Our marine research group surveys harbours, fish farms and lakes from small open boats. We need our own small torpedo-shaped autonomous underwater vehicle, which our students can also run and repair.

1. Ten vehicles a year.
2. Two people launch it by hand: at most 18 kg ready for sea. Without its tether it goes in a case of 1,600 x 190 x 190 mm inside.
3. Rated depth 50 m. It must float neutral and level in both sea and fresh water.
4. Four hours at cruising speed on one charge, and at least 1.5 m/s when hurried.
5. It must still steer at 0.3 m/s among nets and weed, so nothing thin may stand out from the body.
6. With the propulsion stopped, it must pitch 45 degrees either way, roll 20 degrees either way, and change its weight in water by 200 g within a minute.
7. It carries our sensors, 0.5 kg in all: three 16 mm cameras (two ahead and outward, one ahead and down), two lamps and an altimeter of 40 mm with M10 stems, a velocity log with a 46 mm square face, two modem transducers of 46 x 35 mm, two side-scan bars of 300 x 17 x 6 mm, an M10 pressure sensor and a 32 mm antenna.
8. It works on our 5 mm, eight-core tether, and charges through it without being opened.
9. The tail end must take a push of 150 N from any side when the vehicle is set down badly.
10. No single fault may leave it on the bottom.
11. One technician must be able to open it on a bench with hand tools.
12. Price aim: 25,000 euros each, without our sensors.
13. The maker is a small machine shop. It has no budget for moulds or dies, and its printer takes pieces up to 350 mm long.

# The design

**What 18 kg and 50 m fix**

A neutral vehicle weighs what it displaces, so 18 kg allows 18 / 1.025 = 17.6 L. At 50 m the sea presses with 5 bar, or 0.5 MPa. The other load cases are 150 N on the tail's end and the moving masses at any attitude.

The piston motor, trays, battery, roll unit and propeller drive stand in one row and take about 1.3 m. That settles the diameter.

| Hull diameter | Result |
|---|---|
| 110 mm | The buoyancy cylinder with its pillars outside needs a radius of 56 mm; the bore gives 52 |
| 125 mm | 15.9 L with fairings, about 1.4 m long: chosen |
| 150 mm | About 23 L at the same length, so over 18 kg |

The tube is 6061 with a 3 mm wall. As a long tube it buckles at E/(4(1-ν²)) x (t/R)³ = 19,400 x (3/61)³ = 2.3 MPa, 4.6 times the load. A 2 mm wall gives 0.67 MPa, too close for a tube that gets knocked.

**Steering without fins**

| Option | At 0.3 m/s | Verdict |
|---|---|---|
| Tail fins, 50 cm² each | ½ x 1025 x 0.3² x 0.005 x 0.8 = 0.2 N | Too weak, and they snag |
| Cross thrusters | Good | More seals, motors and openings |
| Tilting duct | A burst of 10 N of thrust, turned 7 degrees, gives up to 1.2 N | Chosen |

The duct pitches on a gimbal ring that yaws on a fixed post; the propellers stay on the axis. Each servo gives 1 N m, and a crank of 8 mm on a lever of 16.5 mm makes that 2.06 N m. I estimate 20 N of side force 45 mm behind the pivot, or 0.9 N m.

In a knock the servo horns slip at 1.6 N m, and at 10 degrees the duct meets the post's nose. Then 150 N on the duct's aft edge, 75 mm behind the pivot, is held by 536 N at 21 mm, which leaves 386 N on two pitch pins. The longer of their 3.96 mm journals sees 193 x 6.65 / 6.1 = 210 MPa; the cold-drawn pins yield at 400.

**Two propellers, because the hull can't resist one**

The centre of mass lies only about 1.5 mm under the centre of buoyancy (estimate), so the hull resists at most 16.3 x 9.81 x 0.0015 = 0.24 N m of roll. One motor at 0.42 N m would spin it. Two propellers turn opposite ways on concentric shafts, each with its own frameless motor and no gears. The blades clear the duct by about 4 mm at 7 degrees on one axis, and by 2 mm at the stop.

**Trim with the propellers stopped**

*Weight.* A pump and bladder would need valves and oil. A piston of 85 mm bore and 45 mm stroke moves 0.255 L directly. A 60 mm bore would halve the force but need a 90 mm stroke, in a hull that is already full. The sea pushes with 5,674 mm² x 0.5 = 2,840 N. The motor's 5 N m on a Tr12x2 screw at 27 per cent efficiency gives about 4,200 N; the rest covers seal drag. The screw locks itself, so no brake is needed.

*Pitch.* The battery is the heaviest unit inside the hull, so it slides 60 mm and no dead weight is added. The drive gives 100 N; the pack, about 2.6 kg, weighs 26 N on end.

*Roll.* Two brass half discs hang on one axle. Each has a moment of 4.75 kg mm and needs 0.05 N m; its worm drive gives 1.2 N m and holds without current. Turned opposite ways they cancel.

**Pieces and how ten a year are made**

A mould costs thousands, and even the commonest rail piece is needed only 40 times a year. The price aim therefore rules out moulding, and the fairings are sintered without tools. They are split so that the longest is 338 mm.

| Pieces | Material | Process | What it asks of the shape |
|---|---|---|---|
| Hull tube | 6061 | Drawn tube, ends bored | Bore left as drawn; frame rims stay 1.5 mm clear and ride on 22 glides |
| Nose | Acetal | Turned, seats milled | Flat seats; nothing glued to it |
| Tail cone, cylinder, housings | 6061 | Turned | Round, with pilots |
| Frame discs, trays, brackets | 6061, 5052 | Laser-cut, some bent | One thickness each |
| Shafts, gimbal ring, pins, water port | 316 | Turned | Bar sizes |
| Roll weights; ballast | Brass | Milled; sawn | Plain outlines |
| Fairings, duct, propellers, cell holders | PA12 | Sintered | No feather edges |
| Piston | PET | Turned | 0.2 mm of play all round |
| Windows | Acrylic | Laser-cut, rim milled | Sheet faces stay optical |

**Keeping water out**

Both hull joints carry two O-rings of 3 mm cord in 2.5 mm of room, a 17 per cent squeeze. The shaft seals are rated at 20 bar, and the sea presses them onto their seats. What passes them drains to a leak strip in the tail.

**Bought parts, power and leads**

Motors, servos, lead screws, bearings, seals, cells and most electronics come from catalogues, which also serves the price. The pack has 24 cells of 14.4 Wh, or 346 Wh. Its two main leads roll in a duct as it slides. Most long leads lie in open trunking along both sides, so they go in with their plugs on. The piston's board has its own fuse and empties the cylinder by itself if the data bus falls silent or a leak is reported.

**Building and opening it**

The propeller drive goes into the tail cone first, then the nozzle. Roll unit, battery slide, trays and buoyancy unit stack on four tie rods. The tube slides over them, and the water port clamps the buoyancy unit to it. The wired nose closes the hull; fairings come last.

To open it, take off the hump and the two rail roots, pull three plugs, undo the nose's screws, lever it out at the notches and unplug two trunks. With the water port, rail tails, spine tail and tail screws out, the tube slides off.

**Check against the brief**

| Target | Verdict |
|---|---|
| 18 kg | Met: 15.9 L x 1.025 = 16.3 kg |
| Case | Met: about 1,405 mm long, 138 wide and 162 high with the nozzle hard over |
| 50 m | To be tested; tube and piston drive have the margins above |
| Sea and fresh water | To be tested afloat; 11 plates of 35 g come within 13 g of the 0.398 kg difference |
| 4 hours | To be tested: 346 Wh at an estimated 80 W is 4.3 h, which leaves 0.3 h for age and cold, so the load must be summed before release |
| 1.5 m/s | To be tested: the propellers' pitch gives 2.5 m/s without slip |
| Steering at 0.3 m/s, nothing thin outside | Steering to be tested. Shape missed in one place: there are no fins, but the hull strap bridges the corners beside the deck and the rails, up to about 8 mm off the hull, its lock stands 5 mm proud, and both can catch weed. Before release glued wedges that slope off fore and aft must fill the gaps under it and shield its lock. On a flat deck the switch key would stand about 12 mm above the spine and the tether's connector, at its boot, about 19 mm, and both would catch weed. So the key stands between a ramp and a rib of its own height, with its sides free for fingers. The spine deck rises about 16 mm round the connector, which lies in a trough that runs out aft; only the boot's tip and the tether come out of it. This adds some drag |
| Pitch 45 degrees | To be tested: with the piston at mid-stroke the cells alone give atan(1.66 x 30 / 24.5) = 64; with a full or empty cylinder, 0.13 kg of water about 250 mm ahead of the middle and the piston take about 40 kg mm on one side, so the whole pack's 2.6 x 30 = 78 leaves about atan(38 / 24.5) = 57 |
| Roll 20 degrees | To be tested: atan(9.5 / 15.0) = 32 |
| 200 g in a minute | Met: 261 g in sea water, 25 s |
| Sensors | Met: bores of 16.1 mm, seats of 41, 47 and 33 mm, slots of 301 x 17.6 mm and M10 ports take them |
| Tether, charging | Tether met: 8 poles for 8 cores. Charging, 16 Ah at 2.5 A in 6.4 hours or more, to be tested; the buyer must give the tether's length and core size for its voltage drop |
| 150 N on the tail | To be tested: the pins hold a push square to the rim; the duct's nylon struts and the plastic bushes need a load test, and the post's nose, 1.3 mm thick, must be worked out for the 536 N |
| No fault leaves it down | Missed in two cases: if the main supply (pack, leads, fuses, switch or its key) fails while the vehicle is heavy, or a leak lets in more than the piston can offset, it must be hauled up by the tether. With a jammed piston the propellers must drive it up. Before release it must get a drop weight, in place of ballast plates and heavy enough to lift it with the cylinder full, that lets go by itself when the main supply fails or a leak is reported; whether fresh water leaves enough plates for it, and what it does to roll, must still be checked. A flooded hull takes in litres, more than any drop weight within 18 kg can offset, so every dive must be on the tether; the buyer must be asked whether that will do, and the pull on tether, clamp and strap worked out |
| Hand tools | Met: hexagon keys, a 17 mm spanner for the water port and a lever for the notches |
| 25,000 euros | Not costed: parts and hours must be priced before release; drawn tube, catalogue drives and tool-free fairings serve it |
| No moulds, 350 mm | Met: 338 mm |

The model doesn't yet have the drop weight or the wedges under the hull strap. Three more weak spots stay open. The small distance between the two centres makes pitch and roll easy, but each vehicle must be floated and trimmed. Changing between sea and fresh water means opening the hull, to which the group has yet to agree. A 46 mm velocity log is unusually small; a common 66 mm one would need a larger seat and about three ballast plates fewer, so the buyer must confirm the size.

design.py (build123d, millimetres) builds the pieces and their assembly, and ends with product, the parts list, where each made piece names the folder of its shop programs. Its other words: bodies: what moves as one, the first standing still; joins: how the copies of a body hold; joints: a tree, each at 0 in the pose drawn; stops: copies that meet at the end of a range; loops: pins that close a linkage; couples: gears, screws, belts and cables; cables: drawn only; order: each copy with the way it comes from, and how far; show: about six seconds of the product at work; stands: false if it is held, hung or bolted down; yearly: how many are made in a year; spec: the ratings, loads, sizes and flows of such a product; drives: what moves each axis; balances: it walks, flies, swims or balances; unit: two parts of one bought reducer or screw. Part 1 of 5:

FILE: design.py
"""SAM, a finless research underwater vehicle with a vectored nozzle, a sliding battery, two roll weights and a buoyancy piston.

X runs aft from the nose tip along the hull's axis. Angles round the hull count from +y (starboard) over the top.
"""

import math
from functools import cache

from build123d import *


# Hull
HULL_R = 62.5
TUBE_X, TAIL_X, TAIL_END_X = 245, 1135, 1312
TUBE_BORE_R, SEAT_R, MOUTH_R = 59.5, 60, 60.5
SPIGOT_L, SPIGOT_BORE_R = 32, 49
HULL_GROOVES, HULL_GROOVE_R, GROOVE_W = (16, 23), 57.5, 3.9  # for O-rings of 3 mm cord
HULL_SCREW_IN = 8  # from each end of the tube
PRY_W, PRY_DEPTH, PRY_Y = 8, 2, 10  # notches in the tube's ends, above and below, to lever the joints open
RAIL_ANGLES = (214, 326)
HULL_SCREW_ANGLES = (0, 90, 180, 270, *RAIL_ANGLES)
TAIL_CURVE_X, TAIL_CURVE_R, TAIL_ANGLE, TAIL_WALL = 1175, 200, 22, 2.5

# Nose
DOME_X = 67
NOSE_BORE_R, NOSE_ROOM_R, NOSE_FLOOR_R = 48, 43, 25
NOSE_FLOOR_X = DOME_X - math.sqrt(NOSE_ROOM_R**2 - NOSE_FLOOR_R**2)
CAMERA_SEAT, CAMERA_BEARING, CAMERA_RISE, CAMERA_ROLL = 51, 45, 3, 15  # the seat's distance from the dome's centre, and its angles
FACET_SIZE, FACET_SHIFT = (52, 44), (6.5, 2.5)  # the flat round each side camera runs out aft and downward
CHIN_ANGLE, CHIN_SHIFT, CHIN_D = 45, 13, 80
RETAINER_W, RETAINER_T, RETAINER_R, RETAINER_PITCH = 38, 6, 6, 27
WINDOW_D, WINDOW_T, WINDOW_PLAY, WINDOW_LIFT, RETAINER_OPENING = 30, 4, 0.4, 0.1, 23  # the rim is milled to its thickness
CAMERA_D, CAMERA_BORE, CAMERA_GLAND_D, CAMERA_GLAND_H = 16, 16.1, 26.8, 1.8
CAMERA_KEY_W, CAMERA_KEY_AT, CAMERA_KEY_L = 3, 8, 4  # a keyway under the gland sets each camera upright
CAMERA_RING_D, CAMERA_RING_CORD, CAMERA_RING_ROOM = 15, 1.5, 1.15  # the window presses the camera onto its seat through this O-ring
LAMP_X, LAMP_D, LAMP_SEAT, LAMP_H, LAMP_LEAN = 87, 40, 53, 13, 10
ALTIMETER_X, ALTIMETER_H = 83, 10
HOLDER_X, HOLDER_T, HOLDER_ANGLE, HOLDER_SEAT, HOLDER_STEM_L = 41, 1.2, 16, 40.5, 20  # the nose's leak strip lies on a tongue under a nut on the altimeter's stem
NOSE_STRIP_X, NOSE_STRIP_ANGLE = (43.5, 72), 11
MODEM_X, MODEM_L, MODEM_W, MODEM_SEAT, MODEM_PITCH, MODEM_STEM_D = 150, 46, 35, 58.5, 34, 12
LOG_X, LOG_W, LOG_SEAT, LOG_PITCH, LOG_BODY_D = 200, 46, 57, 36, 30
PORT_THREAD, STEM_L, HEX_FLATS, HEX_SEAT_D = 10, 16, 16, 25  # M10 x 1.5 ports for subsea fittings; a socket spanner reaches the hexagons
SOCKET_D, SOCKET_FLATS, SOCKET_H, SOCKET_STEM_L, SOCKET_HOLE_D = 18, 16, 4, 17, 10.2  # wet-mate sockets, M10 x 1, drawn tight by a nut inside
SOCKET_POCKET, SADDLE_R, TETHER_SEAT = (20, 16.2, 4), 45.5, 58.5  # the pocket takes the socket's flats, so every plug looks aft
PRESSURE_X, ANTENNA_X, TETHER_PORT_X, TOP_SEAT, ANTENNA_D = 126, 160, 188, 60, 32
VENT_X, SONAR_PORT_X, SUNK_SEAT = 135, 205, 57.5
SONAR_PLUG = dict(d=14, height=7, boot=4.6, reach=14, outlet=3.6)  # low-profile wet-mate plugs, whose cables leave along the hull
TETHER_PLUG = dict(d=16, height=11, boot=7, reach=13, outlet=6)
CONTACT_D, CONTACT_L, CONTACT_R = 2, 6, 2.5  # their pins; two are drawn

# Electronics in the nose, on a five-sided sleeve round the piston's motor
NOSE_END_X, CARRIER_X, CARRIER_L, CARRIER_R, CARRIER_WALL = TUBE_X + SPIGOT_L, 239, 60, 25, 2  # the sleeve's aft face; its flats from the axis
LEG_ANGLES, LEG_W, LEG_T, LEG_SCREW_R, LEG_RECESS_R = (54, 126, 270), 8, 3, 51.5, 55.5
NOSE_MODULES = {"Sonar module": (18, (58, 32, 13)), "Modem module": (90, (45, 30, 10)), "Network switch": (162, (50, 32, 13))}  # the flat that it lies on, and its size
MODULE_SOCKETS = {  # across its aft face, and above its foot
    "Sonar module": {"starboard": (11, 6.5), "port": (0, 6.5), "switch": (-11, 6.5)},
    "Modem module": {"starboard": (9.5, 5), "port": (-9.5, 5), "board": (0, 5)},
    "Network switch": dict(zip(("board", "log", "chin", "port", "starboard", "antenna", "tether", "sonar"), ((u, h) for u in (-11.7, -3.9, 3.9, 11.7) for h in (3.5, 9.5)))),
}
NOSE_BOARD_R, NOSE_BOARD_ANGLES, NOSE_BOARD_BOSS, NOSE_BOARD_SCREWS = (24, 43), (196, 335), 2.5, (38, (203, 263, 329))
NOSE_SOCKETS = {  # radius and angle on the nose board
    "port lamp": (28.5, 206), "modem": (28.5, 226.5), "leak": (29, 246.5), "pressure": (28.5, 265), "altimeter": (28.5, 285), "starboard lamp": (28.5, 325),
    "charge": (38, 222), "switch": (38, 244), "data": (37.5, 286), "power": (38, 314),
}

# Spine and rails
FAIRING_STATIONS, FAIRING_GAP = (260, 520, 858, 1118), 0.4  # split to suit the printer's chamber
FAIRING_WALL, FAIRING_SEAT = 2.5, 66.5
SCUPPER_D, AIR_HOLE_D, SCUPPER_IN = 4, 4, 8  # every hollow floods and vents at both ends and in its middle
SPINE_FOOT, SPINE_HALF, SPINE_TOP = 54, 19, 74.5
HUMP_ROWS = ((80, 5, 61), (90, 13, 68.5), (105, 19, 77), (125, 24, 86), (145, 27, 91), (160, 27.5, 92), (180, 26, 89), (200, 23, 82.5), (220, 20.5, 77), (240, 19.2, 74.8), (260, SPINE_HALF, SPINE_TOP))  # x, half width, top
HUMP_SCREW_X = 100
ANODE_D, ANODE_H, ANODE_FLOOR = 14, 6, 2  # sunk in the spine's tail
SPINE_TAIL_ROWS = ((1118, SPINE_HALF, SPINE_TOP), (1140, 19, 74.5), (1165, 19, 74.5), (1185, 18, 73.5), (1200, 15.5, 69.5), (1212, 12, 63.5), (1222, 8, 58.3))
SPINE_TIP_HALF, SPINE_TIP_ANGLE = 4, 30  # the tip's flanks are cut square, where they would thin out to nothing
RAIL_FOOT, RAIL_HALF, RAIL_TOP, RAIL_LEAN, RAIL_CORNER = 59, 15.5, 70.5, 18, 3
RAIL_ROOM_HALF, RAIL_ROOM_TOP = 10.5, 67.5
RAIL_TOE_X, RAIL_TOE_SCREW_X, RAIL_ROOT_SCREW_X = 101, 114, 186
RAIL_TAIL_ROWS = ((1118, RAIL_HALF, RAIL_TOP), (1140, 15.5, 70.5), (1165, 15.5, 70.5), (1188, 15, 69.5), (1205, 12, 65.5), (1220, 8, 60.5), (1232, 4.5, 55.5))
SONAR_L, SONAR_W, SONAR_SEAT = 300, 17, 64.5
DECK_X, DECK_L, DECK_W, DECK_T, DECK_Z = 529, 118, 19, 3, 71.5
DECK_SCREWS_X, STROBE_X, KEY_X = (560, 618), 540, 638
DECK_CREST = (24, 93)  # half width and top before the trough is cut; its sides end 2 mm below the tip of the connector's boot
DECK_ROWS = ((FAIRING_STATIONS[1], SPINE_HALF, SPINE_TOP), (648, SPINE_HALF, SPINE_TOP), (718, *DECK_CREST), (795, *DECK_CREST), (FAIRING_STATIONS[2], SPINE_HALF, SPINE_TOP))
KEY_RAMP_X, KEY_GUARD_W, KEY_TOP = (566, 630), 14, 86  # a ramp before the key and a rib behind it, as wide and high as its head
KEY_THREAD, KEY_STEM, INSERT_D, INSERT_L = 8, 11.5, 9, 8
MAGNET_D, MAGNET_L, MAGNET_BORE, MAGNET_DEPTH = 4, 8, 4.1, 8.8  # potted in the key
CONNECTOR_X, CONNECTOR_L, CONNECTOR_R, CONNECTOR_Z = 728, 54, 7.5, 79
BOOT_L, BOOT_ANGLE = 20, 35
CLAMP_X, CLAMP_L, CLAMP_NECK_R, CLAMP_SEAT, CLAMP_FOOT, CLAMP_PITCH = 766, 10, 6, 68.5, 3.5, 27  # it takes the tether's pull from the connector's neck
PIGTAIL_Y, PIGTAIL_SLOT_X = -8.5, 690
STRAP_X, STRAP_W, STRAP_T = 745, 4.8, 1.3

# Frame
DISC_R, DISC_T = 58, 4  # every metal rim stays 1.5 mm inside the drawn tube, which rides on plastic glides
GLIDE_D, GLIDE_L, GLIDE_SHANK_D, GLIDE_R, GLIDE_ANGLES = 10, 5, 5, 53.8, (57, 123, 237, 303)  # they pass a bore that is 1.4 mm under size
TIE_R, TIE_L, TIE_DEPTH = 53, 695, 9
SPACER_D, SPACER_WALL = 7, 1.2
SLIDE_FORE_X, SLIDE_AFT_X, MOTOR_PLATE_X = 592, 848, 1099
WINDOW_HOLE_D = 12  # for cables
WAY_R, WAY_W, WAY_H, WAY_WALL, WAY_LIP, WAY_OVERHANG = 53, 16, 10, 1, 3, 4  # open trunking along both sides: leads are laid in with their plugs on
WAY_CORNER, WAY_PLAY = 2, 0.1
TRAY_T, TRAY_Z, TRAY_EAR = 1.5, 17, 5
STANDOFF_L, STANDOFF_D, BOARD_T = 8, 4.2, 1.6
COMPUTER_X, COMPUTER_SIZE, COMPUTER_PITCH, FIN_H = 540, (87, 50, 24), (79, 42), 16
FAN_W, FAN_T, FAN_BORE, FAN_PITCH, FAN_Z = 30, 10, 27.6, 24, 32  # it blows forward through the computer's fins; the air comes back along the hull's cold wall
IMU_X = 470
POWER_BOARD_X, POWER_BOARD_SIZE = 484, (68, 56)
TRIM_BOARD_X, TRIM_BOARD_SIZE = 551, (60, 56)
POWER_PLUGS = {"nose": (-20, 1), "computer": (-7.5, 1), "key": (4.5, 1), "battery": (17.5, 1), "fore trim": (-17, -1), "aft trim": (-2, -1), "drive": (18.5, -1)}  # place along the board, and its edge
TRIM_PLUGS = {"bus in": (-14.6, -1), "motor A": (1.5, -1), "sensor A": (16.4, -1), "bus out": (-14.6, 1), "motor B": (1.5, 1), "sensor B": (16.4, 1)}
TRIM_SOCKETS = {"switch A": (-24, -7), "switch B": (-24, 7)}  # upright
BOARD_HOLE_IN, BOARD_HOLE_D, BOARD_R = 4, 3.2, 2
PEG_D, PEG_IN, PEG_PITCH = 1.7, 3.2, 7.5  # of the bus plugs, Molex Nano-Fit
SENSOR_D, SENSOR_L, REED_L = 8, 30, 55  # M8 x 1 barrels
LEAK_STRIP_X, LEAK_STRIP_T, LEAK_STRIP_ANGLE = (1141, 1225), 0.5, 8
BAY_STRIP_SIZE, BAY_STRIP_R = (8, 25), 57.8  # it stands on the thrust plate, with its foot in the piston bay's bilge
LIMIT_Z, RIM_SENSOR_R, LIMIT_GAP, TARGET_H = -38, 52.5, 1, 2.2  # the piston's sensor sees a screw head on the cross-head
BALLAST_T, BALLAST_W, BALLAST_H, BALLAST_R, BALLAST_PITCH, BALLAST_STUD_L = 6, 30, 24, 43.5, 16, 67  # the fore stack lies low and the aft one high, so the roll weights keep their say
BALLAST_FORE, BALLAST_AFT = 9, 6  # plates of 35 g, as for the sea; fresh water takes 3 and 1

# Buoyancy unit
PISTON_X, PISTON_STROKE, BORE_R = 400, 45, 42.5  # the piston's wet face at mid-stroke
CAP_X, CAP_SPIGOT, CAP_T = PISTON_X + PISTON_STROKE / 2, 8.5, 5
CAP_BOSS_T, CAP_BOSS_W, CAP_POCKET_R = 14, 20, 30  # the boss holds the water port
COMPASS_X, COMPASS_SIZE, COMPASS_SEAT, COMPASS_NOTCH = 368, (20, 12, 5), 45, (6, 5)  # on the cylinder, 120 mm or more from every motor
CYLINDER_L, CYLINDER_WALL, CYLINDER_FLANGE = 77, 3, 4
UNIT_FLOAT, SLEEVE_HOLE_D, TIE_WASHER_T = 2, 7.2, 0.8  # the unit slides this far each way on sleeves, so the water port alone places it along the tube
PISTON_L, PISTON_SKIRT, PISTON_PLAY, CAP_GROOVE_R = 71, 20, 0.2, 40
PISTON_GROOVES, PISTON_GROOVE_R, PISTON_GROOVE_W = (3, 11.5), 39.2, 5.2  # for O-rings of 4 mm cord
CROSSHEAD_T, PILLAR_D, PILLAR_R, PILLAR_ANGLE = 5, 8, 52, 22.5
PISTON_ROOM, COLLAR_D = 17, 18  # from the thrust plate to the cross-head when it is right in
PISTON_SCREW_D, PISTON_LEAD, PISTON_NUT_R = 12, 2, 15
THRUST_T, THRUST_L, THRUST_LIMIT_R, THRUST_WINDOW_D = 6, 44, 36, 24
NEEDLE_D, NEEDLE_H, NEEDLE_WASHER, NEEDLE_SEAT, PISTON_NUT_T = 21, 7.5, 2.75, 3, 5  # AXK 0821 between two LS 0821
PISTON_MOTOR = dict(d=42, gearbox=50, long=131, boss=25, shaft=8, out=22, circle=16, thread=4)
FEATHER_W, FEATHER_L, FEATHER_TOP, KEYWAY_TOP = 3, 12, 5.2, 5.4  # DIN 6885 key on the motor's shaft
PISTON_DOG_X, PISTON_SCREW_IN, PISTON_ACCESS_D = 18.5, 14, 6  # from the coupling's fore end; the housing's holes for its screws
PISTON_DOG = dict(d=5, length=8, dog=3.5, reach=2.5)  # ISO 4028, long dog point
DOG_PLAY, DOG_LIFT = 0.2, 0.25  # round a dog in its pocket in the lead screw, and from the screw's journal to the dog's shoulder
CROSS_PIN_D, CROSS_PIN_L, CROSS_PIN_WALL, CROSS_PIN_CHAMFER, CROSS_PIN_SLOT = 3, 16, 0.6, 0.6, 0.36  # ISO 8752 spring pin, in a drilled hole through the stop collar
SHIM_RING_D, SHIM_RING_OUTER, SHIM_RING_T = 8, 14, 1  # DIN 988, on the piston's screw
SLIDE_SHIM_T, END_PLAY = 0.5, 0.05  # a shim on each lead screw is picked to leave this play with the dog screws tight
PORT_X, PORT_SEAT, PORT_WASHER, PORT_HEAD_T, PORT_SEAT_D, PORT_PASSAGE_R = 438, 61.7, 1.5, 2.5, 20, 36
AXIS_Z = PORT_SEAT + PORT_WASHER + PORT_HEAD_T  # the water port's head is the lowest point
PORT_HOLE_D, PORT_BORE, PASSAGE_D, PORT_FLATS, CAP_FLOOR, PISTON_CROWN = 11.5, 8, 5, 17, 5, 8
PORT_THREAD_R, PORT_LEAD_IN_R, PORT_BORE_R, PORT_LEAD_IN_D, PORT_LEAD_IN_ANGLE = 50.1, 48.3, 39.8, 8.9, 30  # in the cap: where the thread ends, the O-ring's lead-in begins and its bore ends
PORT_GROOVE_X, PORT_GROOVE_W, PORT_THREAD_X = 18.3, 2.1, (5.2, 11.5)  # from the underside of the port's head
SHOE_LIP, SHOE_RAMP, SHOE_HOLE_D = 1.5, 3, 10.6
CROSSHEAD_X = PISTON_X - PISTON_L - CROSSHEAD_T
THRUST_X = CROSSHEAD_X - PISTON_STROKE / 2 - PISTON_ROOM  # the thrust housing's aft face
COLLAR_X = THRUST_X - NEEDLE_SEAT + NEEDLE_H + SHIM_RING_T
COLLAR_L = THRUST_X + PISTON_ROOM - PISTON_NUT_T - COLLAR_X
CYLINDER_X, FLANGE_X, CAP_END_X = (CAP_X + CAP_SPIGOT + x for x in (-CYLINDER_L, -CYLINDER_FLANGE, CAP_T))

# Battery
PACK_X, PACK_STROKE, PACK_L, PACK_PLATE_T = 644, 60, 156, 4
PACK_R, PACK_HALF, PACK_CORNER_R = 48, 46, 41
CELL_D, CELL_L, CELL_BAY_D, CELL_INNER, CELL_OUTER = 21.2, 70, 21.9, 12, 34
BUS_T, BUS_W, PAD_T, HOLDER_PLAY = 0.3, 7, 4, 0.3
WELD_SLOT, BALANCE_TAB_R, BALANCE_TAB_ANGLE, BALANCE_TAB_W = (5, 1), 49, 118, 4  # a slot over each cell sends the welder's current through the can
POLE_D, POLE_H, FIBRE_D, FIBRE_BORE, FIBRE_T = 11, 0.3, 20.5, 12, 0.25  # a cell's plus pole, and the ring round it
SEPARATOR_T, LINK_TAB_R, LINK_TAB_W = 0.5, 51, 10  # between the two rows of cells, and the tabs that join them
GUIDE_D, GUIDE_SPIGOT_D, GUIDE_BUSH_D, STUD_D, BUFFER_L, BUFFER_D = 8, 5, 10, 7, 17, 13
WIRE_HOLE_R, WIRE_HOLE_D, LEAD_BUSH_BORE, BMS_SIZE, BMS_PITCH = 23, 8, 6.6, (12, 74, 34), 66
SLIDE_SCREW_D, SLIDE_LEAD, SLIDE_NUT_R, SLIDE_HOUSING_L, SLIDE_PILOT_D = 8, 1.5, 8, 36, 16
SLIDE_MOTOR = dict(d=28, gearbox=27, long=77, boss=16, shaft=6, out=16, circle=11, thread=3)
SHAFT_FLAT = 2.5  # from the axis of a 6 mm shaft
SLIDE_DOG_X, SLIDE_SCREW_IN, SLIDE_ACCESS_D = 16.5, 12, 5  # from the coupling's fore end; the housing's holes for its screws
SLIDE_DOG = dict(d=4, length=5, dog=2.5, reach=1.25)  # ISO 4028, short dog point
CELL_X = PACK_X + (PACK_L - SEPARATOR_T) / 2 - CELL_L - BUS_T
GROMMET_HOLE_D, GROMMET_SLIT, MAIN_LEAD_D, MAIN_LEAD_PITCH = 12, 7, 3.6, 3.8  # two silicone leads of 2.5 mm2
LOOP_R, LOOP_X, LOOP_ANGLE, RISER_X, RISER_Y = 51, 778, 108, 10, 27  # their loop rolls in a duct on the pack, with bends of 20 and 24 mm; the riser counts from the pack's aft face
LEAD_DUCT_L, LEAD_DUCT_FOOT, LEAD_DUCT_WALL, LEAD_DUCT_ROOM, LEAD_DUCT_ANGLES = 65, 2, 1, 4.2, (52, 114)
LEAD_CLAMP_SIZE, LEAD_CLAMP_Z, LEAD_CLAMP_PITCH, LEAD_CLAMP_BITE = (20, 8, 3), 24, 13.6, 0.2
FUSE_SIZE, FUSE_Z, FUSE_PITCH, FUSE_SCREW_Z = (30, 18, 10), 29, 22, 33  # the holder covers the hole that the plus lead leaves by

# Roll unit; x counts from its middle
ROLL_X, WEIGHT_R, WEIGHT_T, WEIGHT_GAP, WEIGHT_SCREW_R = 970, 42.5, 12, 2, 20
MODULE, GEAR_TEETH, PINION_TEETH, BACKLASH = 1, 54, 18, 0.06
TEETH_X, TEETH_W, BARREL_R, BARREL_END, ROLL_HALF = 15, 5, 14, 26, 28
AXLE_D, WEIGHT_BORE, WEIGHT_COUNTERBORE = 12, 2 * BARREL_R + 0.1, 8
PINION_Z = -MODULE * (GEAR_TEETH + PINION_TEETH) / 2
WORM_HOLES = [(y, PINION_Z + z) for y in (-9, 9) for z in (-8, 25)]
READER_HOLES = [(-8, 34), (8, 34)]

# Propeller drive
HOUSING_X, HOUSING_L, HOUSING_SCREW_R = MOTOR_PLATE_X + 6, 59, 28
STATOR_R, STACK_L, ROTOR_BORE_R, FORE_STACK_X, AFT_STACK_X = 25, 14, 13, 1114, 1138
STERN_X, STERN_T, PLUG_X, PLUG_END_X, PLUG_R = HOUSING_X + HOUSING_L, 6, 1274, 1296.8, 24
PLUG_GROOVES_X, PLUG_GROOVE_R, PLUG_GROOVE_W = (1279, 1286), 22, 3.3
THRUST_BEARING_X, RETAINER_SCREW_R, RETAINER_PLATE_T, LEAD_HOLE_D, CIRCLIP_GROOVE_W = 1095, 13.5, 2, 5.5, 1.1
FORE_HUB_X, FORE_PIN_X, AFT_HUB_X, AFT_SET_X = 1101, 1105, 1134, 1158.5
STERN_BEARINGS_X, STERN_SEAL_X, BACKING_T = (1167, 1281), 1289, 1.5
INNER_X, INNER_END_X, OUTER_X, OUTER_END_X, OUTER_FLAT = 1086, 1400, 1149, 1378, 5.5
TAIL_SEAL_D, TAIL_SEAL_W, TAIL_SEAL_SEAT, TAIL_BUSH_D, TAIL_BUSH_L, OUTER_BORE = 10, 3, 3.5, 8, 10, 7.2  # in the outer shaft's aft end
DRAIN_D, STERN_DRAINS_X, HOUSING_DRAINS_X, HOUSING_DRAIN_ANGLE = 4, (1180, 1268), (1110.5, 1133, 1157), 258  # what passes a shaft's seal falls out toward the leak strip
SHAFT_DRAIN_D, SHAFT_DRAIN_X = 2.5, 1265
PROP_KEY_X, PROP_KEY_L, PROP_KEY_SEAT = 1356, 12, 4.8  # DIN 6885 key; its seat from the axis
CONTROLLER_Y, CONTROLLER_PITCH, STERN_WINDOW_R = 38, 46, 38
FORE_PROP_X, FORE_PROP_L, FORE_PROP_R, FORE_BLADES = 1354, 19, 48.5, 4
AFT_PROP_X, AFT_PROP_L, AFT_PROP_R, AFT_BLADES = 1379, 12, 45, 3  # as large as the duct lets them be at its stop
PROP_PITCH, DRIVE_PIN_X = 100, 1380.5
BLADE_ROWS = ((0.18, 12, 3.4), (0.4, 17.5, 3.1), (0.65, 24, 2.6), (0.85, 25, 2.1), (0.97, 15, 1.6))  # share of the radius, chord, thickness
CIRCLIPS_X = (STERN_BEARINGS_X[1] + 5, FORE_PROP_X - CIRCLIP_GROOVE_W, FORE_PROP_X + FORE_PROP_L)

# Nozzle
PIVOT_X, NOZZLE_UP, NOZZLE_SWING = 1325, 5, 7
NECK_R, NECK_FORE, NECK_AFT = 22.5, 7, 13
DUCT_FORE, DUCT_AFT, DUCT_R, DUCT_BORE_R, STRUTS = 15, 75, 64.5, 56.5, 6  # from the pivot
POST_R, POST_SCREW_R, RING_R, RING_BORE_R, RING_W = 9, 15.5, 13.9, 10.1, 9
DUCT_HUB_L, DUCT_HUB_R, STOP_R = 8, 19.5, 7.8  # the duct's bore meets the post's nose at 10 degrees
PIVOT_BUSH_L, PIVOT_FLANGE_D, PIVOT_FLANGE_T, POST_SEAT_R = 3, 7.5, 0.75, 8.6
PIVOT_D, PIVOT_THREAD, PIVOT_PITCH, PIVOT_ROOT_R, PIVOT_SOCKET, PIVOT_SOCKET_L = 4, 5, 0.5, 2.15, 2.5, 1.8  # the pins' journal, fine thread, run-out groove and hexagon
HUB_SEAT_R, HUB_HEAD_D, HUB_HEAD_H, RING_SEAT_R, RING_HEAD_D = 22.1, 8, 2.5, 13.55, 6  # where the pins' heads are drawn tight
LEVER, CRANK, BALL_R, BALL_W, EYE_REACH, LINK_THREAD = 16.5, 8, 4, 5, 16, 7
SERVO_X, SERVO_BALL_Z, SERVO_EARS = 1215, 17, [(x, y) for x in (-34.85, 14.65) for y in (-5, 5)]
BRACKET_T, BRACKET_HALF, BRACKET_FOOT, BRACKET_END, BRACKET_HOLES = 3, 14.5, 17, 20, [(y, -11.5) for y in (-7, 7)]
BRACKET_CHAMFER, SERVO_MIDDLE, SERVO_WINDOW = 5, -10.1, (41, 20.6)
POST_BORE, PIVOT_BUSH_D, LINK_D, LINK_HOLE_D, LINK_GLAND_D, LINK_GLAND_H = 13, 5.5, 4, 4.8, 8.8, 3.8
BRACKET_X = STERN_X + STERN_T - SERVO_X
LINK_L = PIVOT_X - SERVO_X

SEAT_13, SEAT_16, SEAT_19, SEAT_21 = (d / 2 - 0.006 for d in (13, 16, 19, 21))  # radii of N7 bearing seats
PIN_D, PIN_HOLE_D, TAPPING_PILOT = 2.5, 2.48, 2.2
PITCHES = {2: 0.4, 3: 0.5, 4: 0.7, 5: 0.8, 6: 1, 8: 1.25, 10: 1.5}  # ISO metric coarse
CLEARANCE = {3: 3.4, 4: 4.5}
UPRIGHT = (Align.CENTER, Align.CENTER, Align.MIN)
HANGING = (Align.CENTER, Align.CENTER, Align.MAX)
ALONG = (Align.MIN, Align.CENTER, Align.CENTER)


# Places. A hole's or screw's place lies at its mouth, with z pointing out of the material.


def polar(r, angle):
    return r * math.cos(math.radians(angle)), r * math.sin(math.radians(angle))


def circle_of(r, count, start=0):
    return [polar(r, start + 360 * k / count) for k in range(count)]


def grid(a, b):
    return [(i * a / 2, j * b / 2) for i in (-1, 1) for j in (-1, 1)]


def facing(x, way, points=((0, 0),)):
    """Places on a face across the hull that looks aft (way 1) or forward (way -1)."""
    return [Plane((x, y, z), x_dir=(0, 1, 0), z_dir=(way, 0, 0)).location for y, z in points]


def radial(x, angle, r):
    return Plane((x, *polar(r, angle)), x_dir=(1, 0, 0), z_dir=(0, *polar(1, angle))).location


def on(place, points, z=0):
    return [place * Pos(x, y, z) for x, y in points]


def on_dome(bearing, rise):
    """A seat on the nose's dome that looks so many degrees off the bow, and up."""
    (ahead, aside), (level, up) = polar(1, bearing), polar(1, rise)
    way = Vector(-ahead * level, aside * level, up)
    return Plane(Vector(DOME_X, 0, 0) + way * CAMERA_SEAT, x_dir=Vector(0, 0, 1).cross(way), z_dir=way).location


def board_holes(size):
    return grid(size[0] - 2 * BOARD_HOLE_IN, size[1] - 2 * BOARD_HOLE_IN)


def crank_angle(ball):
    """How far a servo's crank has turned when its link's aft ball stands at ball."""
    dx, dz = ball.X - SERVO_X, ball.Z + LEVER + CRANK
    span = math.hypot(dx, dz)
    return math.degrees(math.asin((span**2 + CRANK**2 - LINK_L**2) / (2 * span * CRANK)) - math.atan2(dz, dx))


TIES = circle_of(TIE_R, 4, 45)
GLIDES = [polar(GLIDE_R, a) for a in GLIDE_ANGLES]
WAYS = [Rot(), Rot(X=180)]  # starboard, port
PILLARS = circle_of(PILLAR_R, 4, PILLAR_ANGLE)
GUIDES, STUDS = circle_of(PACK_CORNER_R, 2, 135), circle_of(PACK_CORNER_R, 2, 45)
CELLS = grid(2 * CELL_INNER, 2 * CELL_INNER) + grid(2 * CELL_INNER, 2 * CELL_OUTER) + grid(2 * CELL_OUTER, 2 * CELL_INNER)
WEIGHT_SCREWS = [polar(WEIGHT_SCREW_R, a) for a in (225, 315)]
BMS_HOLES = circle_of(BMS_PITCH / 2, 2)
FUSE_HOLES, LEAD_CLAMP_HOLES = [(y, FUSE_SCREW_Z) for y, _ in circle_of(FUSE_PITCH / 2, 2)], circle_of(LEAD_CLAMP_PITCH / 2, 2)
BALANCE_TAB, GROMMET = polar(BALANCE_TAB_R, BALANCE_TAB_ANGLE), Rot(X=LOOP_ANGLE - 90) * facing(0, 1, [(0, LOOP_R)])[0]
BALLAST_HOLES = circle_of(BALLAST_PITCH / 2, 2)
FORE_STUDS, AFT_STUDS = ([(y, side * BALLAST_R) for y, _ in BALLAST_HOLES] for side in (-1, 1))
FAN_HOLES = [(y, FAN_Z + z) for y, z in grid(FAN_PITCH, FAN_PITCH)]
CONTROLLER_HOLES = grid(2 * CONTROLLER_Y, CONTROLLER_PITCH)
PLATE_WINDOWS = [polar(40, a) for a in (52, 128, 305, 270, 235)]
THRUST_WINDOWS, THRUST_LIMIT = circle_of(37, 4, PILLAR_ANGLE - 45)[:3], polar(THRUST_LIMIT_R, PILLAR_ANGLE)
HOUSING_SCREWS, RETAINER_SCREWS = circle_of(HOUSING_SCREW_R, 4), circle_of(RETAINER_SCREW_R, 3, 90)
POST_SCREWS, DUCT_SCREWS = circle_of(POST_SCREW_R, 4, 45), circle_of(DUCT_HUB_R - 4, 3, 90)
PISTON_NUT_SCREWS, SLIDE_NUT_SCREWS = circle_of(PISTON_NUT_R, 4, PILLAR_ANGLE + 45), circle_of(SLIDE_NUT_R, 4, 45)
FORE_LEAD_HOLE, AFT_LEAD_X, AFT_LEAD_ANGLE = polar(20.5, 45), 1158, 135
SIDE_CAMERAS = [on_dome(side * CAMERA_BEARING, CAMERA_RISE) * Rot(Z=-side * CAMERA_ROLL) for side in (-1, 1)]
FACETS = [seat * Pos(-side * FACET_SHIFT[0], -FACET_SHIFT[1]) for seat, side in zip(SIDE_CAMERAS, (-1, 1))]
CHIN = on_dome(0, -CHIN_ANGLE)
CAMERAS = [*SIDE_CAMERAS, CHIN * Pos(0, CHIN_SHIFT)]
CAMERA_FRAMES = [seat * Rot(Z=side * CAMERA_ROLL) for seat, side in zip(CAMERAS, (-1, 1, 0))]  # y is the camera's top
RETAINER_HOLES = grid(RETAINER_PITCH, RETAINER_PITCH)
CLAMP_HOLES = circle_of(CLAMP_PITCH / 2, 2, 90)
LEG_SCREWS, NOSE_BOARD_HOLES = [polar(LEG_SCREW_R, a) for a in LEG_ANGLES], [polar(NOSE_BOARD_SCREWS[0], a) for a in NOSE_BOARD_SCREWS[1]]
NOSE_BOARD_CORNERS = [(*polar(NOSE_BOARD_R[r], NOSE_BOARD_ANGLES[a]), *arc) for r, a, *arc in ((1, 0), (1, 1, -NOSE_BOARD_R[1]), (0, 1), (0, 0, NOSE_BOARD_R[0]))]
NOSE_BOARD = facing(CARRIER_X + NOSE_BOARD_BOSS, 1)[0]
MODULE_PLACES = {name: radial(CARRIER_X, angle, CARRIER_R) for name, (angle, _) in NOSE_MODULES.items()}
LAMPS = [radial(LAMP_X, a, 0) * Rot(Y=-LAMP_LEAN) * Pos(0, 0, LAMP_SEAT) for a in RAIL_ANGLES]
ALTIMETER = radial(ALTIMETER_X, 270, LAMP_SEAT)
MODEMS, MODEM_HOLES = [radial(MODEM_X, a, MODEM_SEAT) for a in RAIL_ANGLES], circle_of(MODEM_PITCH / 2, 2)
LOG, LOG_HOLES = radial(LOG_X, 270, LOG_SEAT), grid(LOG_PITCH, LOG_PITCH)
PRESSURE_PORT, ANTENNA_PORT, TETHER_PORT = radial(PRESSURE_X, 90, TOP_SEAT), radial(ANTENNA_X, 90, TOP_SEAT), radial(TETHER_PORT_X, 90, TETHER_SEAT)
VENT_PORT, SONAR_PORTS = radial(VENT_X, 270, SUNK_SEAT), [radial(SONAR_PORT_X, a, SUNK_SEAT) for a in RAIL_ANGLES]
SOCKET_PORTS, SADDLES = [TETHER_PORT, *SONAR_PORTS], [radial(TETHER_PORT_X, 90, SADDLE_R), *(radial(SONAR_PORT_X, a, SADDLE_R) for a in RAIL_ANGLES)]
NOSE_FAIRING_SCREWS = [(HUMP_SCREW_X, 90), *((x, a) for a in RAIL_ANGLES for x in (RAIL_TOE_SCREW_X, RAIL_ROOT_SCREW_X))]
HULL_SCREWS_X = (TUBE_X + HULL_SCREW_IN, TAIL_X - HULL_SCREW_IN)
RAILS = [Rot(X=a - 90) for a in RAIL_ANGLES]
ROLL_SIDES = [Pos(ROLL_X) * Rot(Z=180), Pos(ROLL_X)]  # fore, aft
STEERING = [Rot(), Rot(X=90)]  # the pitch gear lies below the shafts, the yaw gear to starboard
SERVOS = [turn * Plane((SERVO_X, -SERVO_BALL_Z, -LEVER - CRANK), x_dir=(1, 0, 0), z_dir=(0, 1, 0)).location for turn in STEERING]
NOZZLE = Pos(PIVOT_X) * Rot(Y=-NOZZLE_UP)
AFT_BALLS = [NOZZLE * radial(0, a, LEVER) for a in (270, 0)]
CRANKS = [servo * Rot(Z=angle) for servo, angle in zip(SERVOS, (crank_angle(AFT_BALLS[0].position), 0))]
FORE_BALLS = [crank * Pos(0, -CRANK, SERVO_BALL_Z) for crank in CRANKS]
LINKS = [Plane(a.position, x_dir=b.position - a.position, z_dir=way).location for a, b, way in zip(FORE_BALLS, AFT_BALLS, ((0, 1, 0), (0, 0, 1)))]
LINK_HOLES = [polar(LEVER, a) for a in (270, 0)]
POST_SEATS = [radial(PIVOT_X - PLUG_END_X, a, POST_SEAT_R) for a in (90, 270)]
RING_SEATS = [radial(0, a, RING_R - PIVOT_FLANGE_T) for a in (0, 180)]
HUB_SEATS, YAW_SEATS = [radial(0, a, HUB_SEAT_R) for a in (0, 180, 270)], [radial(0, a, RING_SEAT_R) for a in (90, 270)]
TRAY_X = CAP_END_X + UNIT_FLOAT
UPPER_TRAY, LOWER_TRAY = Pos(TRAY_X), Pos(TRAY_X) * Rot(X=180)
TRAY_L = SLIDE_FORE_X - TRAY_X
COMPUTER = Pos(COMPUTER_X - TRAY_X, 0, TRAY_Z)
POWER_BOARD, TRIM_BOARD = (Pos(x - TRAY_X, 0, TRAY_Z) for x in (POWER_BOARD_X, TRIM_BOARD_X))
AFT_BOARD = Plane((SLIDE_AFT_X, 0, 0), x_dir=(0, 0, 1), z_dir=(1, 0, 0)).location
BRACKET_SEATS = [servo * Pos(BRACKET_X, y, z) * Rot(Y=90) for servo in SERVOS for y, z in BRACKET_HOLES]
PISTON_MOTOR_X, SLIDE_MOTOR_X = THRUST_X - THRUST_L, SLIDE_FORE_X - SLIDE_HOUSING_L
PISTON_COUPLING = dict(x=PISTON_MOTOR_X + 9 - END_PLAY, length=24, d=18, bore=8, nose=10.4, screw=4, screws=(6.5,))
SLIDE_COUPLING = dict(x=SLIDE_MOTOR_X + 5 - END_PLAY, length=22, d=14, bore=6, nose=8, screw=3, screws=(5,))
WAY_SPANS = {"slide": (SLIDE_FORE_X - WAY_OVERHANG, SLIDE_AFT_X + DISC_T + WAY_OVERHANG), "roll": (ROLL_X - ROLL_HALF - DISC_T - WAY_OVERHANG, ROLL_X + ROLL_HALF + DISC_T + WAY_OVERHANG)}
SHORT_WAYS_X = (CAP_END_X + WAY_OVERHANG - (WAY_SPANS["roll"][1] - WAY_SPANS["roll"][0]), WAY_SPANS["roll"][0])  # past the buoyancy cap and the roll unit
ROLL_FORE_X, ROLL_AFT_X = ROLL_X - ROLL_HALF - DISC_T, ROLL_X + ROLL_HALF
BAYS = {
    "unit": (FLANGE_X - UNIT_FLOAT, TRAY_X),
    "tray": (TRAY_X + TRAY_T, SLIDE_FORE_X - TRAY_T),
    "slide": (SLIDE_FORE_X + DISC_T, SLIDE_AFT_X),
    "board": (SLIDE_AFT_X + DISC_T, ROLL_FORE_X),
    "roll": (ROLL_FORE_X + DISC_T, ROLL_AFT_X),
    "tail": (ROLL_AFT_X + DISC_T, MOTOR_PLATE_X),
}


# Sketches and features that many pieces share


def outline(*points, plane=Plane.XY):
    """A closed sketch through points; a third number makes the edge up to that point an arc of that radius (clockwise if positive)."""
    with BuildSketch(plane) as sketch:
        with BuildLine():
            for a, b in zip(points, points[1:] + points[:1]):
                RadiusArc(a[:2], b[:2], b[2]) if len(b) > 2 else Line(a[:2], b[:2])
        make_face()
    return sketch.sketch


def drill(places, d, depth):
    with Locations(*places):
        Cylinder(d / 2, depth, align=HANGING, mode=Mode.SUBTRACT)


def tap(places, d, depth):
    """Blind threads, with the tap drill's run-out below them."""
    drill(places, d, depth)
    drill(places, d - PITCHES[d], depth + 1.6 * PITCHES[d])


def spot_face(places, d, height=20):
    with Locations(*places):
        Cylinder(d / 2, height, align=UPRIGHT, mode=Mode.SUBTRACT)


def countersink(places, d, depth):
    """Clearance holes for ISO 10642 heads."""
    drill(places, CLEARANCE[d], depth)
    with Locations(*places):
        Cone(0, 1.12 * d, 1.12 * d, align=HANGING, mode=Mode.SUBTRACT)


def groove(x, width, r):
    """The corners of a groove in an outer face, between two points at the land's radius; r: (land, root)."""
    return (x, r[0]), (x, r[1]), (x + width, r[1]), (x + width, r[0])


def spigot(x, way):
    """A hull spigot from its shoulder at x to its tip: a land for the screws, two O-ring grooves and a lead-in."""
    land = SEAT_R - 0.1
    grooves = [p for g in HULL_GROOVES for p in groove(g, GROOVE_W, (land, HULL_GROOVE_R))]
    return [(x + way * s, r) for s, r in ((0, MOUTH_R - 0.1), (12, MOUTH_R - 0.1), (13.5, land), *grooves, (SPIGOT_L - 2, land), (SPIGOT_L, land - 0.7))]


def tail_curve(x0, inset, end_x):
    """The tail's outline, or the inside of its wall, from where it starts to narrow to end_x; x counts from x0."""
    drop, run = polar(TAIL_CURVE_R - inset, TAIL_ANGLE)
    x, r = TAIL_CURVE_X + run, HULL_R - TAIL_CURVE_R + drop
    return (TAIL_CURVE_X - x0, HULL_R - inset), (x - x0, r), (end_x - x0, r - (end_x - x) * math.tan(math.radians(TAIL_ANGLE)))


def cut_hull(x0):
    """Hollows a fairing to the hull that it lies on; x counts from x0."""
    start, bend, end = tail_curve(x0, 0, TAIL_END_X)
    revolve(outline((HULL_R - x0, 0), (HULL_R - x0, HULL_R), start, (*bend, TAIL_CURVE_R), end, (end[0], 0)), Axis.X, mode=Mode.SUBTRACT)


def spine_section(x, half=SPINE_HALF, top=SPINE_TOP, inset=0):
    """An arch that stands on a line inside the hull."""
    half, foot = half - inset, SPINE_FOOT - inset / 2
    shoulder = foot + (top - inset - foot) * 4 / 3
    with BuildSketch(Plane.YZ.offset(x)) as sketch:
        with BuildLine():
            Bezier((-half, foot), (-0.9 * half, shoulder), (0.9 * half, shoulder), (half, foot))
            Line((half, foot), (-half, foot))
        make_face()
    return sketch.sketch


def rail_section(x, half=RAIL_HALF, top=RAIL_TOP):
    height = RAIL_TOP - RAIL_FOOT
    crown = half - height * math.tan(math.radians(RAIL_LEAN)) * half / RAIL_HALF
    with BuildSketch(Plane.YZ.offset(x)) as sketch:
        Polygon((-half, top - height), (half, top - height), (crown, top), (-crown, top), align=None)
        fillet(sketch.vertices().group_by(Axis.Y)[-1], RAIL_CORNER * half / RAIL_HALF)
    return sketch.sketch


def fairing_screw(x, recess=8.2):
    drill([Pos(x, 0, FAIRING_SEAT)], CLEARANCE[4], 10)
    spot_face([Pos(x, 0, FAIRING_SEAT)], recess)


def scuppers(stations, z):
    """Holes through both flanks of a fairing, close to the hull."""
    with Locations(*(Pos(x, 0, z) * Rot(X=90) for x in stations)):
        Cylinder(SCUPPER_D / 2, HULL_R, mode=Mode.SUBTRACT)


# Hull


def make_nose_blank():
    with BuildPart() as nose:
        tip = NOSE_END_X
        room = (tip, LEG_RECESS_R), (tip - LEG_T, LEG_RECESS_R), (tip - LEG_T, NOSE_BORE_R + 0.5), (tip - LEG_T - 0.5, NOSE_BORE_R), (117, NOSE_BORE_R), (102, NOSE_ROOM_R), (DOME_X, NOSE_ROOM_R), (NOSE_FLOOR_X, NOSE_FLOOR_R, -NOSE_ROOM_R), (NOSE_FLOOR_X, 0)
        revolve(outline((DOME_X - HULL_R, 0), (DOME_X, HULL_R, HULL_R), (TUBE_X, HULL_R), *spigot(TUBE_X, 1), *room), Axis.X)
    return nose.part


def make_nose_housing():
    with BuildPart() as nose:
        add(make_nose_blank())
        with BuildSketch(*map(Plane, FACETS)):
            RectangleRounded(*FACET_SIZE, RETAINER_R + 0.5)
        extrude(amount=15, mode=Mode.SUBTRACT)
        spot_face([CHIN], CHIN_D)
        drill(CAMERAS, CAMERA_GLAND_D, CAMERA_GLAND_H)
        drill(CAMERAS, CAMERA_BORE, 27)
        with BuildSketch(*map(Plane, CAMERA_FRAMES)):
            SlotCenterPoint((0, 0.75 * CAMERA_KEY_AT), (0, CAMERA_KEY_AT), CAMERA_KEY_W)
        extrude(amount=-CAMERA_GLAND_H - CAMERA_KEY_L, mode=Mode.SUBTRACT)
        tap([hole for seat in CAMERAS for hole in on(seat, RETAINER_HOLES)], 3, 7)
        spot_face([*LAMPS, ALTIMETER], LAMP_D + 1)
        spot_face([ANTENNA_PORT], ANTENNA_D + 1)
        spot_face([PRESSURE_PORT, VENT_PORT], HEX_SEAT_D)
        drill([*LAMPS, ALTIMETER, ANTENNA_PORT, PRESSURE_PORT, VENT_PORT], PORT_THREAD, 15)
        with BuildSketch(*map(Plane, SOCKET_PORTS)):
            RectangleRounded(*SOCKET_POCKET)
        extrude(amount=10, mode=Mode.SUBTRACT)
        drill(SOCKET_PORTS, SOCKET_HOLE_D, 15)
        with Locations(*MODEMS):
            Box(MODEM_L + 1, 46, 10, align=UPRIGHT, mode=Mode.SUBTRACT)
        with Locations(LOG):
            Box(LOG_W + 1, 54, 10, align=UPRIGHT, mode=Mode.SUBTRACT)
        drill(MODEMS, MODEM_STEM_D, 13)
        drill([LOG], LOG_BODY_D, 14)
        tap([*on(MODEMS[0], MODEM_HOLES), *on(MODEMS[1], MODEM_HOLES), *on(LOG, LOG_HOLES)], 3, 7.8)
        tap([radial(x, a, HULL_R) for x, a in NOSE_FAIRING_SCREWS] + [radial(HULL_SCREWS_X[0], a, MOUTH_R) for a in HULL_SCREW_ANGLES], 4, 9.1)
        tap(facing(NOSE_END_X - LEG_T, 1, LEG_SCREWS), 3, 8)
    return nose.part


def make_socket_saddle():
    """It lies in the nose's bore and gives a socket's nut a flat seat, at z = 0."""
    with BuildPart() as saddle:
        Cylinder(SOCKET_D / 2, NOSE_BORE_R, align=UPRIGHT)
        with Locations(*facing(0, 1, [(0, -SADDLE_R)])):
            Cylinder(NOSE_BORE_R, 2 * SOCKET_D, mode=Mode.INTERSECT)
        spot_face([Pos()], SOCKET_HOLE_D + 0.2)
    return saddle.part


def dome_band(start, end, r, t):
    """The section of a band that lies in the nose's dome and runs on along its bore; x counts from the dome's centre."""
    x0, x1 = start - DOME_X, end - DOME_X
    outer, inner = ((x0, math.sqrt(radius**2 - x0**2)) for radius in (r, r - t))
    return outline(outer, (0, r, r), (x1, r), (x1, r - t), (0, r - t), (*inner, t - r))


def make_strip_holder():
    """Acetal takes no adhesive, so this tongue carries the leak strip; its curved back keeps it from turning. x counts from the dome's centre."""
    seat = [radial(ALTIMETER_X - DOME_X, HOLDER_ANGLE / 2, HOLDER_SEAT)]
    with BuildPart() as holder:
        with Locations(*seat):
            Cylinder(PORT_THREAD - 0.5, NOSE_ROOM_R, align=UPRIGHT)
        with Locations(*facing(0, 1)):
            Cylinder(NOSE_ROOM_R, NOSE_ROOM_R, align=UPRIGHT, mode=Mode.INTERSECT)
        revolve(dome_band(HOLDER_X, ALTIMETER_X, NOSE_ROOM_R, HOLDER_T), Axis.X, HOLDER_ANGLE)
        spot_face(seat, PORT_THREAD + 0.4)
    return holder.part

def make_nose_carrier():
    """x counts from the sleeve's aft face."""
    reach, bore = NOSE_END_X - CARRIER_X, NOSE_BORE_R - 0.3
    with BuildPart() as carrier:
        with BuildSketch(Plane.YZ):
            RegularPolygon(CARRIER_R, 5, major_radius=False, rotation=LEG_ANGLES[0])
        extrude(amount=-CARRIER_L)
        extrude(outline(*NOSE_BOARD_CORNERS[:2], (0, 0), plane=Plane.YZ), LEG_T, dir=(-1, 0, 0))
        for angle in LEG_ANGLES:
            ear = (reach - LEG_T, bore), (reach - LEG_T, LEG_RECESS_R - 0.5), (reach, LEG_RECESS_R - 0.5), (reach, bore - LEG_T)
            plane = Plane.XY.rotated((angle, 0, 0))
            extrude(outline((-10, CARRIER_R), (-6, bore - LEG_T), (0, bore - LEG_T), (0, CARRIER_R), plane=plane), LEG_T / 2, both=True)
            extrude(outline((-6, bore - LEG_T), (-4, bore), *ear, plane=plane), LEG_W / 2, both=True)
        revolve(outline((-CARRIER_L, bore), (reach - LEG_T, bore), (reach - LEG_T, LEG_RECESS_R - 0.3), (reach, LEG_RECESS_R - 0.3), (reach, HULL_R), (-CARRIER_L, HULL_R)), Axis.X, mode=Mode.SUBTRACT)
        with Locations(*facing(NOSE_BOARD_BOSS, 1, NOSE_BOARD_HOLES)):
            Cylinder(3.3, 8, align=HANGING)
        with BuildSketch(Plane.YZ):
            RegularPolygon(CARRIER_R - CARRIER_WALL, 5, major_radius=False, rotation=LEG_ANGLES[0])
        extrude(amount=-CARRIER_L, mode=Mode.SUBTRACT)
        drill(facing(NOSE_BOARD_BOSS, 1, NOSE_BOARD_HOLES), TAPPING_PILOT, 8)
        countersink(facing(reach, 1, LEG_SCREWS), 3, LEG_T)
    return carrier.part


def make_nose_board():
    with BuildPart() as board:
        extrude(outline(*NOSE_BOARD_CORNERS), BOARD_T, dir=(0, 0, 1))
        drill(on(Pos(), NOSE_BOARD_HOLES, BOARD_T), BOARD_HOLE_D, BOARD_T)
    return board.part


def make_camera_window():
    with BuildPart() as window:
        Cylinder(WINDOW_D / 2, WINDOW_T, align=UPRIGHT)
        Cylinder((RETAINER_OPENING - WINDOW_PLAY) / 2, RETAINER_T, align=UPRIGHT)
    return window.part


def make_window_retainer():
    with BuildPart() as retainer:
        with BuildSketch():
            RectangleRounded(RETAINER_W, RETAINER_W, RETAINER_R)
            Circle(RETAINER_OPENING / 2, mode=Mode.SUBTRACT)
        extrude(amount=RETAINER_T)
        spot_face([Pos()], WINDOW_D + WINDOW_PLAY, WINDOW_T + WINDOW_LIFT)
        countersink(on(Pos(), RETAINER_HOLES, RETAINER_T), 3, RETAINER_T)
    return retainer.part


def make_hull_tube():
    length = TAIL_X - TUBE_X
    seat = (0, MOUTH_R + 0.4), (1.2, MOUTH_R), (12.5, MOUTH_R), (14.5, SEAT_R), (SPIGOT_L + 2, SEAT_R), (SPIGOT_L + 3.5, TUBE_BORE_R)  # the O-rings clear the screw holes
    with BuildPart() as tube:
        revolve(outline((0, HULL_R), *seat, *((length - x, r) for x, r in reversed(seat)), (length, HULL_R)), Axis.X)
        drill([radial(x - TUBE_X, a, HULL_R) for x in HULL_SCREWS_X for a in HULL_SCREW_ANGLES], CLEARANCE[4], 4)
        port = [radial(PORT_X - TUBE_X, 270, PORT_SEAT)]
        spot_face(port, PORT_SEAT_D)
        drill(port, PORT_HOLE_D, 4)
        for side in (-1, 1):
            with BuildSketch():
                with Locations((0, side * PRY_Y), (length, side * PRY_Y)):
                    SlotOverall(PRY_W, 2 * PRY_DEPTH, rotation=90)
            extrude(amount=side * HULL_R, mode=Mode.SUBTRACT)
    return tube.part


def make_tail_cone():
    x0 = TAIL_X - SPIGOT_L
    start, bend, end = tail_curve(x0, 0, TAIL_END_X)
    room_start, room_bend, room_end = tail_curve(x0, TAIL_WALL, PLUG_X)
    step, mouth = PLUG_END_X + 0.2 - x0, 20.7
    with BuildPart() as cone:
        outside = *reversed(spigot(SPIGOT_L, -1)), (SPIGOT_L, HULL_R), start, (*bend, TAIL_CURVE_R), end
        plug_bore = (end[0], mouth), (step, mouth), (step, PLUG_R), (room_end[0] + 2, PLUG_R), (room_end[0], PLUG_R + 0.8)
        room = room_end, room_bend, (*room_start, TAIL_WALL - TAIL_CURVE_R), (SPIGOT_L + 4, room_start[1]), (SPIGOT_L + 4, SPIGOT_BORE_R), (0.5, SPIGOT_BORE_R), (0, SPIGOT_BORE_R + 0.5)
        revolve(outline(*outside, *plug_bore, *room), Axis.X)
        tap([radial(HULL_SCREWS_X[1] - x0, a, MOUTH_R) for a in HULL_SCREW_ANGLES], 4, 7.1)
        tap(facing(0, -1, TIES), 4, TIE_DEPTH + 1.2)
    return cone.part


# Spine and rails; all are open to the water


def make_hump():
    x0, end = HUMP_ROWS[0][0], HUMP_ROWS[-1][0]
    with BuildPart() as hump:
        loft([spine_section(x - x0, half, top) for x, half, top in HUMP_ROWS])
        loft([spine_section(x - x0 + (x == end) + 3 * (x == HUMP_ROWS[2][0]), half, top, FAIRING_WALL) for x, half, top in HUMP_ROWS[2:]], mode=Mode.SUBTRACT)
        with Locations((HULL_SCREWS_X[0] - x0, 0, SPINE_TOP - 1.2)):
            Cylinder(5.2, 14, align=HANGING)
        cut_hull(x0)
        crest_x, _, crest = max(HUMP_ROWS, key=lambda row: row[2])
        drill([Pos(crest_x - x0, 0, crest + 1)], 3, 2 * FAIRING_WALL)  # lets the air out
        scuppers([x - x0 for x in (PRESSURE_X - 10, TUBE_X - 10)], HULL_R - 2)
        fairing_screw(HUMP_SCREW_X - x0)
        fairing_screw(HULL_SCREWS_X[0] - x0)
    return hump.part


def make_spine_section():
    length = FAIRING_STATIONS[1] - FAIRING_STATIONS[0] - 2 * FAIRING_GAP
    with BuildPart() as spine:
        extrude(spine_section(0), length, dir=(1, 0, 0))
        extrude(spine_section(0, inset=FAIRING_WALL), length, dir=(1, 0, 0), mode=Mode.SUBTRACT)
        cut_hull(FAIRING_STATIONS[0])
        stations = SCUPPER_IN, length / 2, length - SCUPPER_IN
        scuppers(stations, HULL_R + 2)
        drill([Pos(x, 0, SPINE_TOP) for x in stations], AIR_HOLE_D, 2 * FAIRING_WALL)
    return spine.part


def make_spine_deck():
    x0, x1 = FAIRING_STATIONS[1:3]
    with BuildPart() as deck:
        loft([spine_section(x - x0, half, top) for x, half, top in DECK_ROWS], ruled=True)
        with Locations((KEY_X - x0, 0, DECK_Z)):
            Box(60, KEY_GUARD_W, KEY_TOP - DECK_Z, align=(Align.MIN, Align.CENTER, Align.MIN))  # the rib; the next cuts trim its ends
        cut_hull(x0)
        with Locations((DECK_X - x0 + DECK_L / 2, 0, DECK_Z)):
            Box(DECK_L + 1, 40, 30, align=UPRIGHT, mode=Mode.SUBTRACT)
        with Locations((PIGTAIL_SLOT_X - x0, 0, CONNECTOR_Z - 5)):
            Box(x1 - PIGTAIL_SLOT_X + 1, 2 * CONNECTOR_R + 1, 30, align=(Align.MIN, Align.CENTER, Align.MIN), mode=Mode.SUBTRACT)  # the connector's trough
        extrude(strap_loop(STRAP_T + 0.3, STRAP_X - x0), STRAP_W / 2 + 0.3, both=True, mode=Mode.SUBTRACT)  # the strap passes under the trough's sides
        drill([Pos(x - x0, 0, DECK_Z) for x in DECK_SCREWS_X], TAPPING_PILOT, 7.5)
        drill([Pos(KEY_X - x0, 0, DECK_Z)], INSERT_D, 10)
        with Locations((0, PIGTAIL_Y, HULL_R)):
            Box(PIGTAIL_SLOT_X - x0, 5.5, 10, align=ALONG, mode=Mode.SUBTRACT)
        with BuildSketch(Plane.XY.offset(HULL_R - 5)):
            with Locations((PIGTAIL_SLOT_X - x0 + 8, PIGTAIL_Y / 5)):
                RectangleRounded(44, 20, 4)
        extrude(amount=17.5, mode=Mode.SUBTRACT)
        spot_face(facing(CONNECTOR_X - x0 - 0.5, 1, [(0, CONNECTOR_Z)]), 2 * CONNECTOR_R, CONNECTOR_L + 1)
        with Locations((CLAMP_X - x0, 0, CLAMP_SEAT)):
            Box(CLAMP_L + 0.4, 60, 30, align=UPRIGHT, mode=Mode.SUBTRACT)
        drill(on(Pos(CLAMP_X - x0), CLAMP_HOLES, CLAMP_SEAT), TAPPING_PILOT, 10)
    return deck.part


def make_tether_clamp():
    """A slice of the raised deck that fills a slot across it; z counts from the hull's axis."""
    r, feet = CLAMP_NECK_R + 0.1, on(Pos(), CLAMP_HOLES, CLAMP_SEAT + CLAMP_FOOT)
    with BuildPart() as clamp:
        extrude(spine_section(0, *DECK_CREST), CLAMP_L / 2, both=True)
        with Locations((0, 0, CLAMP_SEAT)):
            Box(2 * CLAMP_L, 60, 30, align=HANGING, mode=Mode.SUBTRACT)
        with BuildSketch(Plane.YZ):
            with Locations((0, CONNECTOR_Z)):
                Circle(r)
                Rectangle(2 * r, 2 * r, align=(Align.CENTER, Align.MAX))
        extrude(amount=CLAMP_L, both=True, mode=Mode.SUBTRACT)
        with Locations((0, 0, CONNECTOR_Z + r + 2.8)):
            Box(2 * CLAMP_L, 2 * CONNECTOR_R + 1, 30, align=UPRIGHT, mode=Mode.SUBTRACT)
        drill(feet, 3.2, CLAMP_FOOT)
        spot_face(feet, 6.5)
    return clamp.part


def make_spine_tail():
    x0, length = SPINE_TAIL_ROWS[0][0], SPINE_TAIL_ROWS[-1][0] - SPINE_TAIL_ROWS[0][0]
    with BuildPart() as tail:
        loft([spine_section(x - x0, half, top) for x, half, top in SPINE_TAIL_ROWS])
        cut_hull(x0)
        with BuildSketch():
            with Locations((length, 0)):
                Trapezoid(2 * SPINE_TIP_HALF + 2 * length * math.tan(math.radians(SPINE_TIP_ANGLE)), length, 90 - SPINE_TIP_ANGLE, rotation=-90, align=(Align.CENTER, Align.MAX))
        extrude(amount=2 * SPINE_TOP, mode=Mode.INTERSECT)
        fairing_screw(HULL_SCREWS_X[1] - x0, ANODE_D + 0.6)
    return tail.part


def rail_room(x, length):
    with Locations((x, 0, RAIL_FOOT)):
        Box(length, 2 * RAIL_ROOM_HALF, 2 * (RAIL_ROOM_TOP - RAIL_FOOT), align=ALONG, mode=Mode.SUBTRACT)


def make_rail_toe():
    length = MODEM_X - MODEM_L / 2 - 1 - RAIL_TOE_X
    with BuildPart() as toe:
        loft([rail_section(0, RAIL_HALF - 1.5, RAIL_TOP - 3), rail_section(RAIL_TOE_SCREW_X - RAIL_TOE_X - 5), rail_section(length)], ruled=True)
        cut_hull(RAIL_TOE_X)
        fairing_screw(RAIL_TOE_SCREW_X - RAIL_TOE_X)
    return toe.part
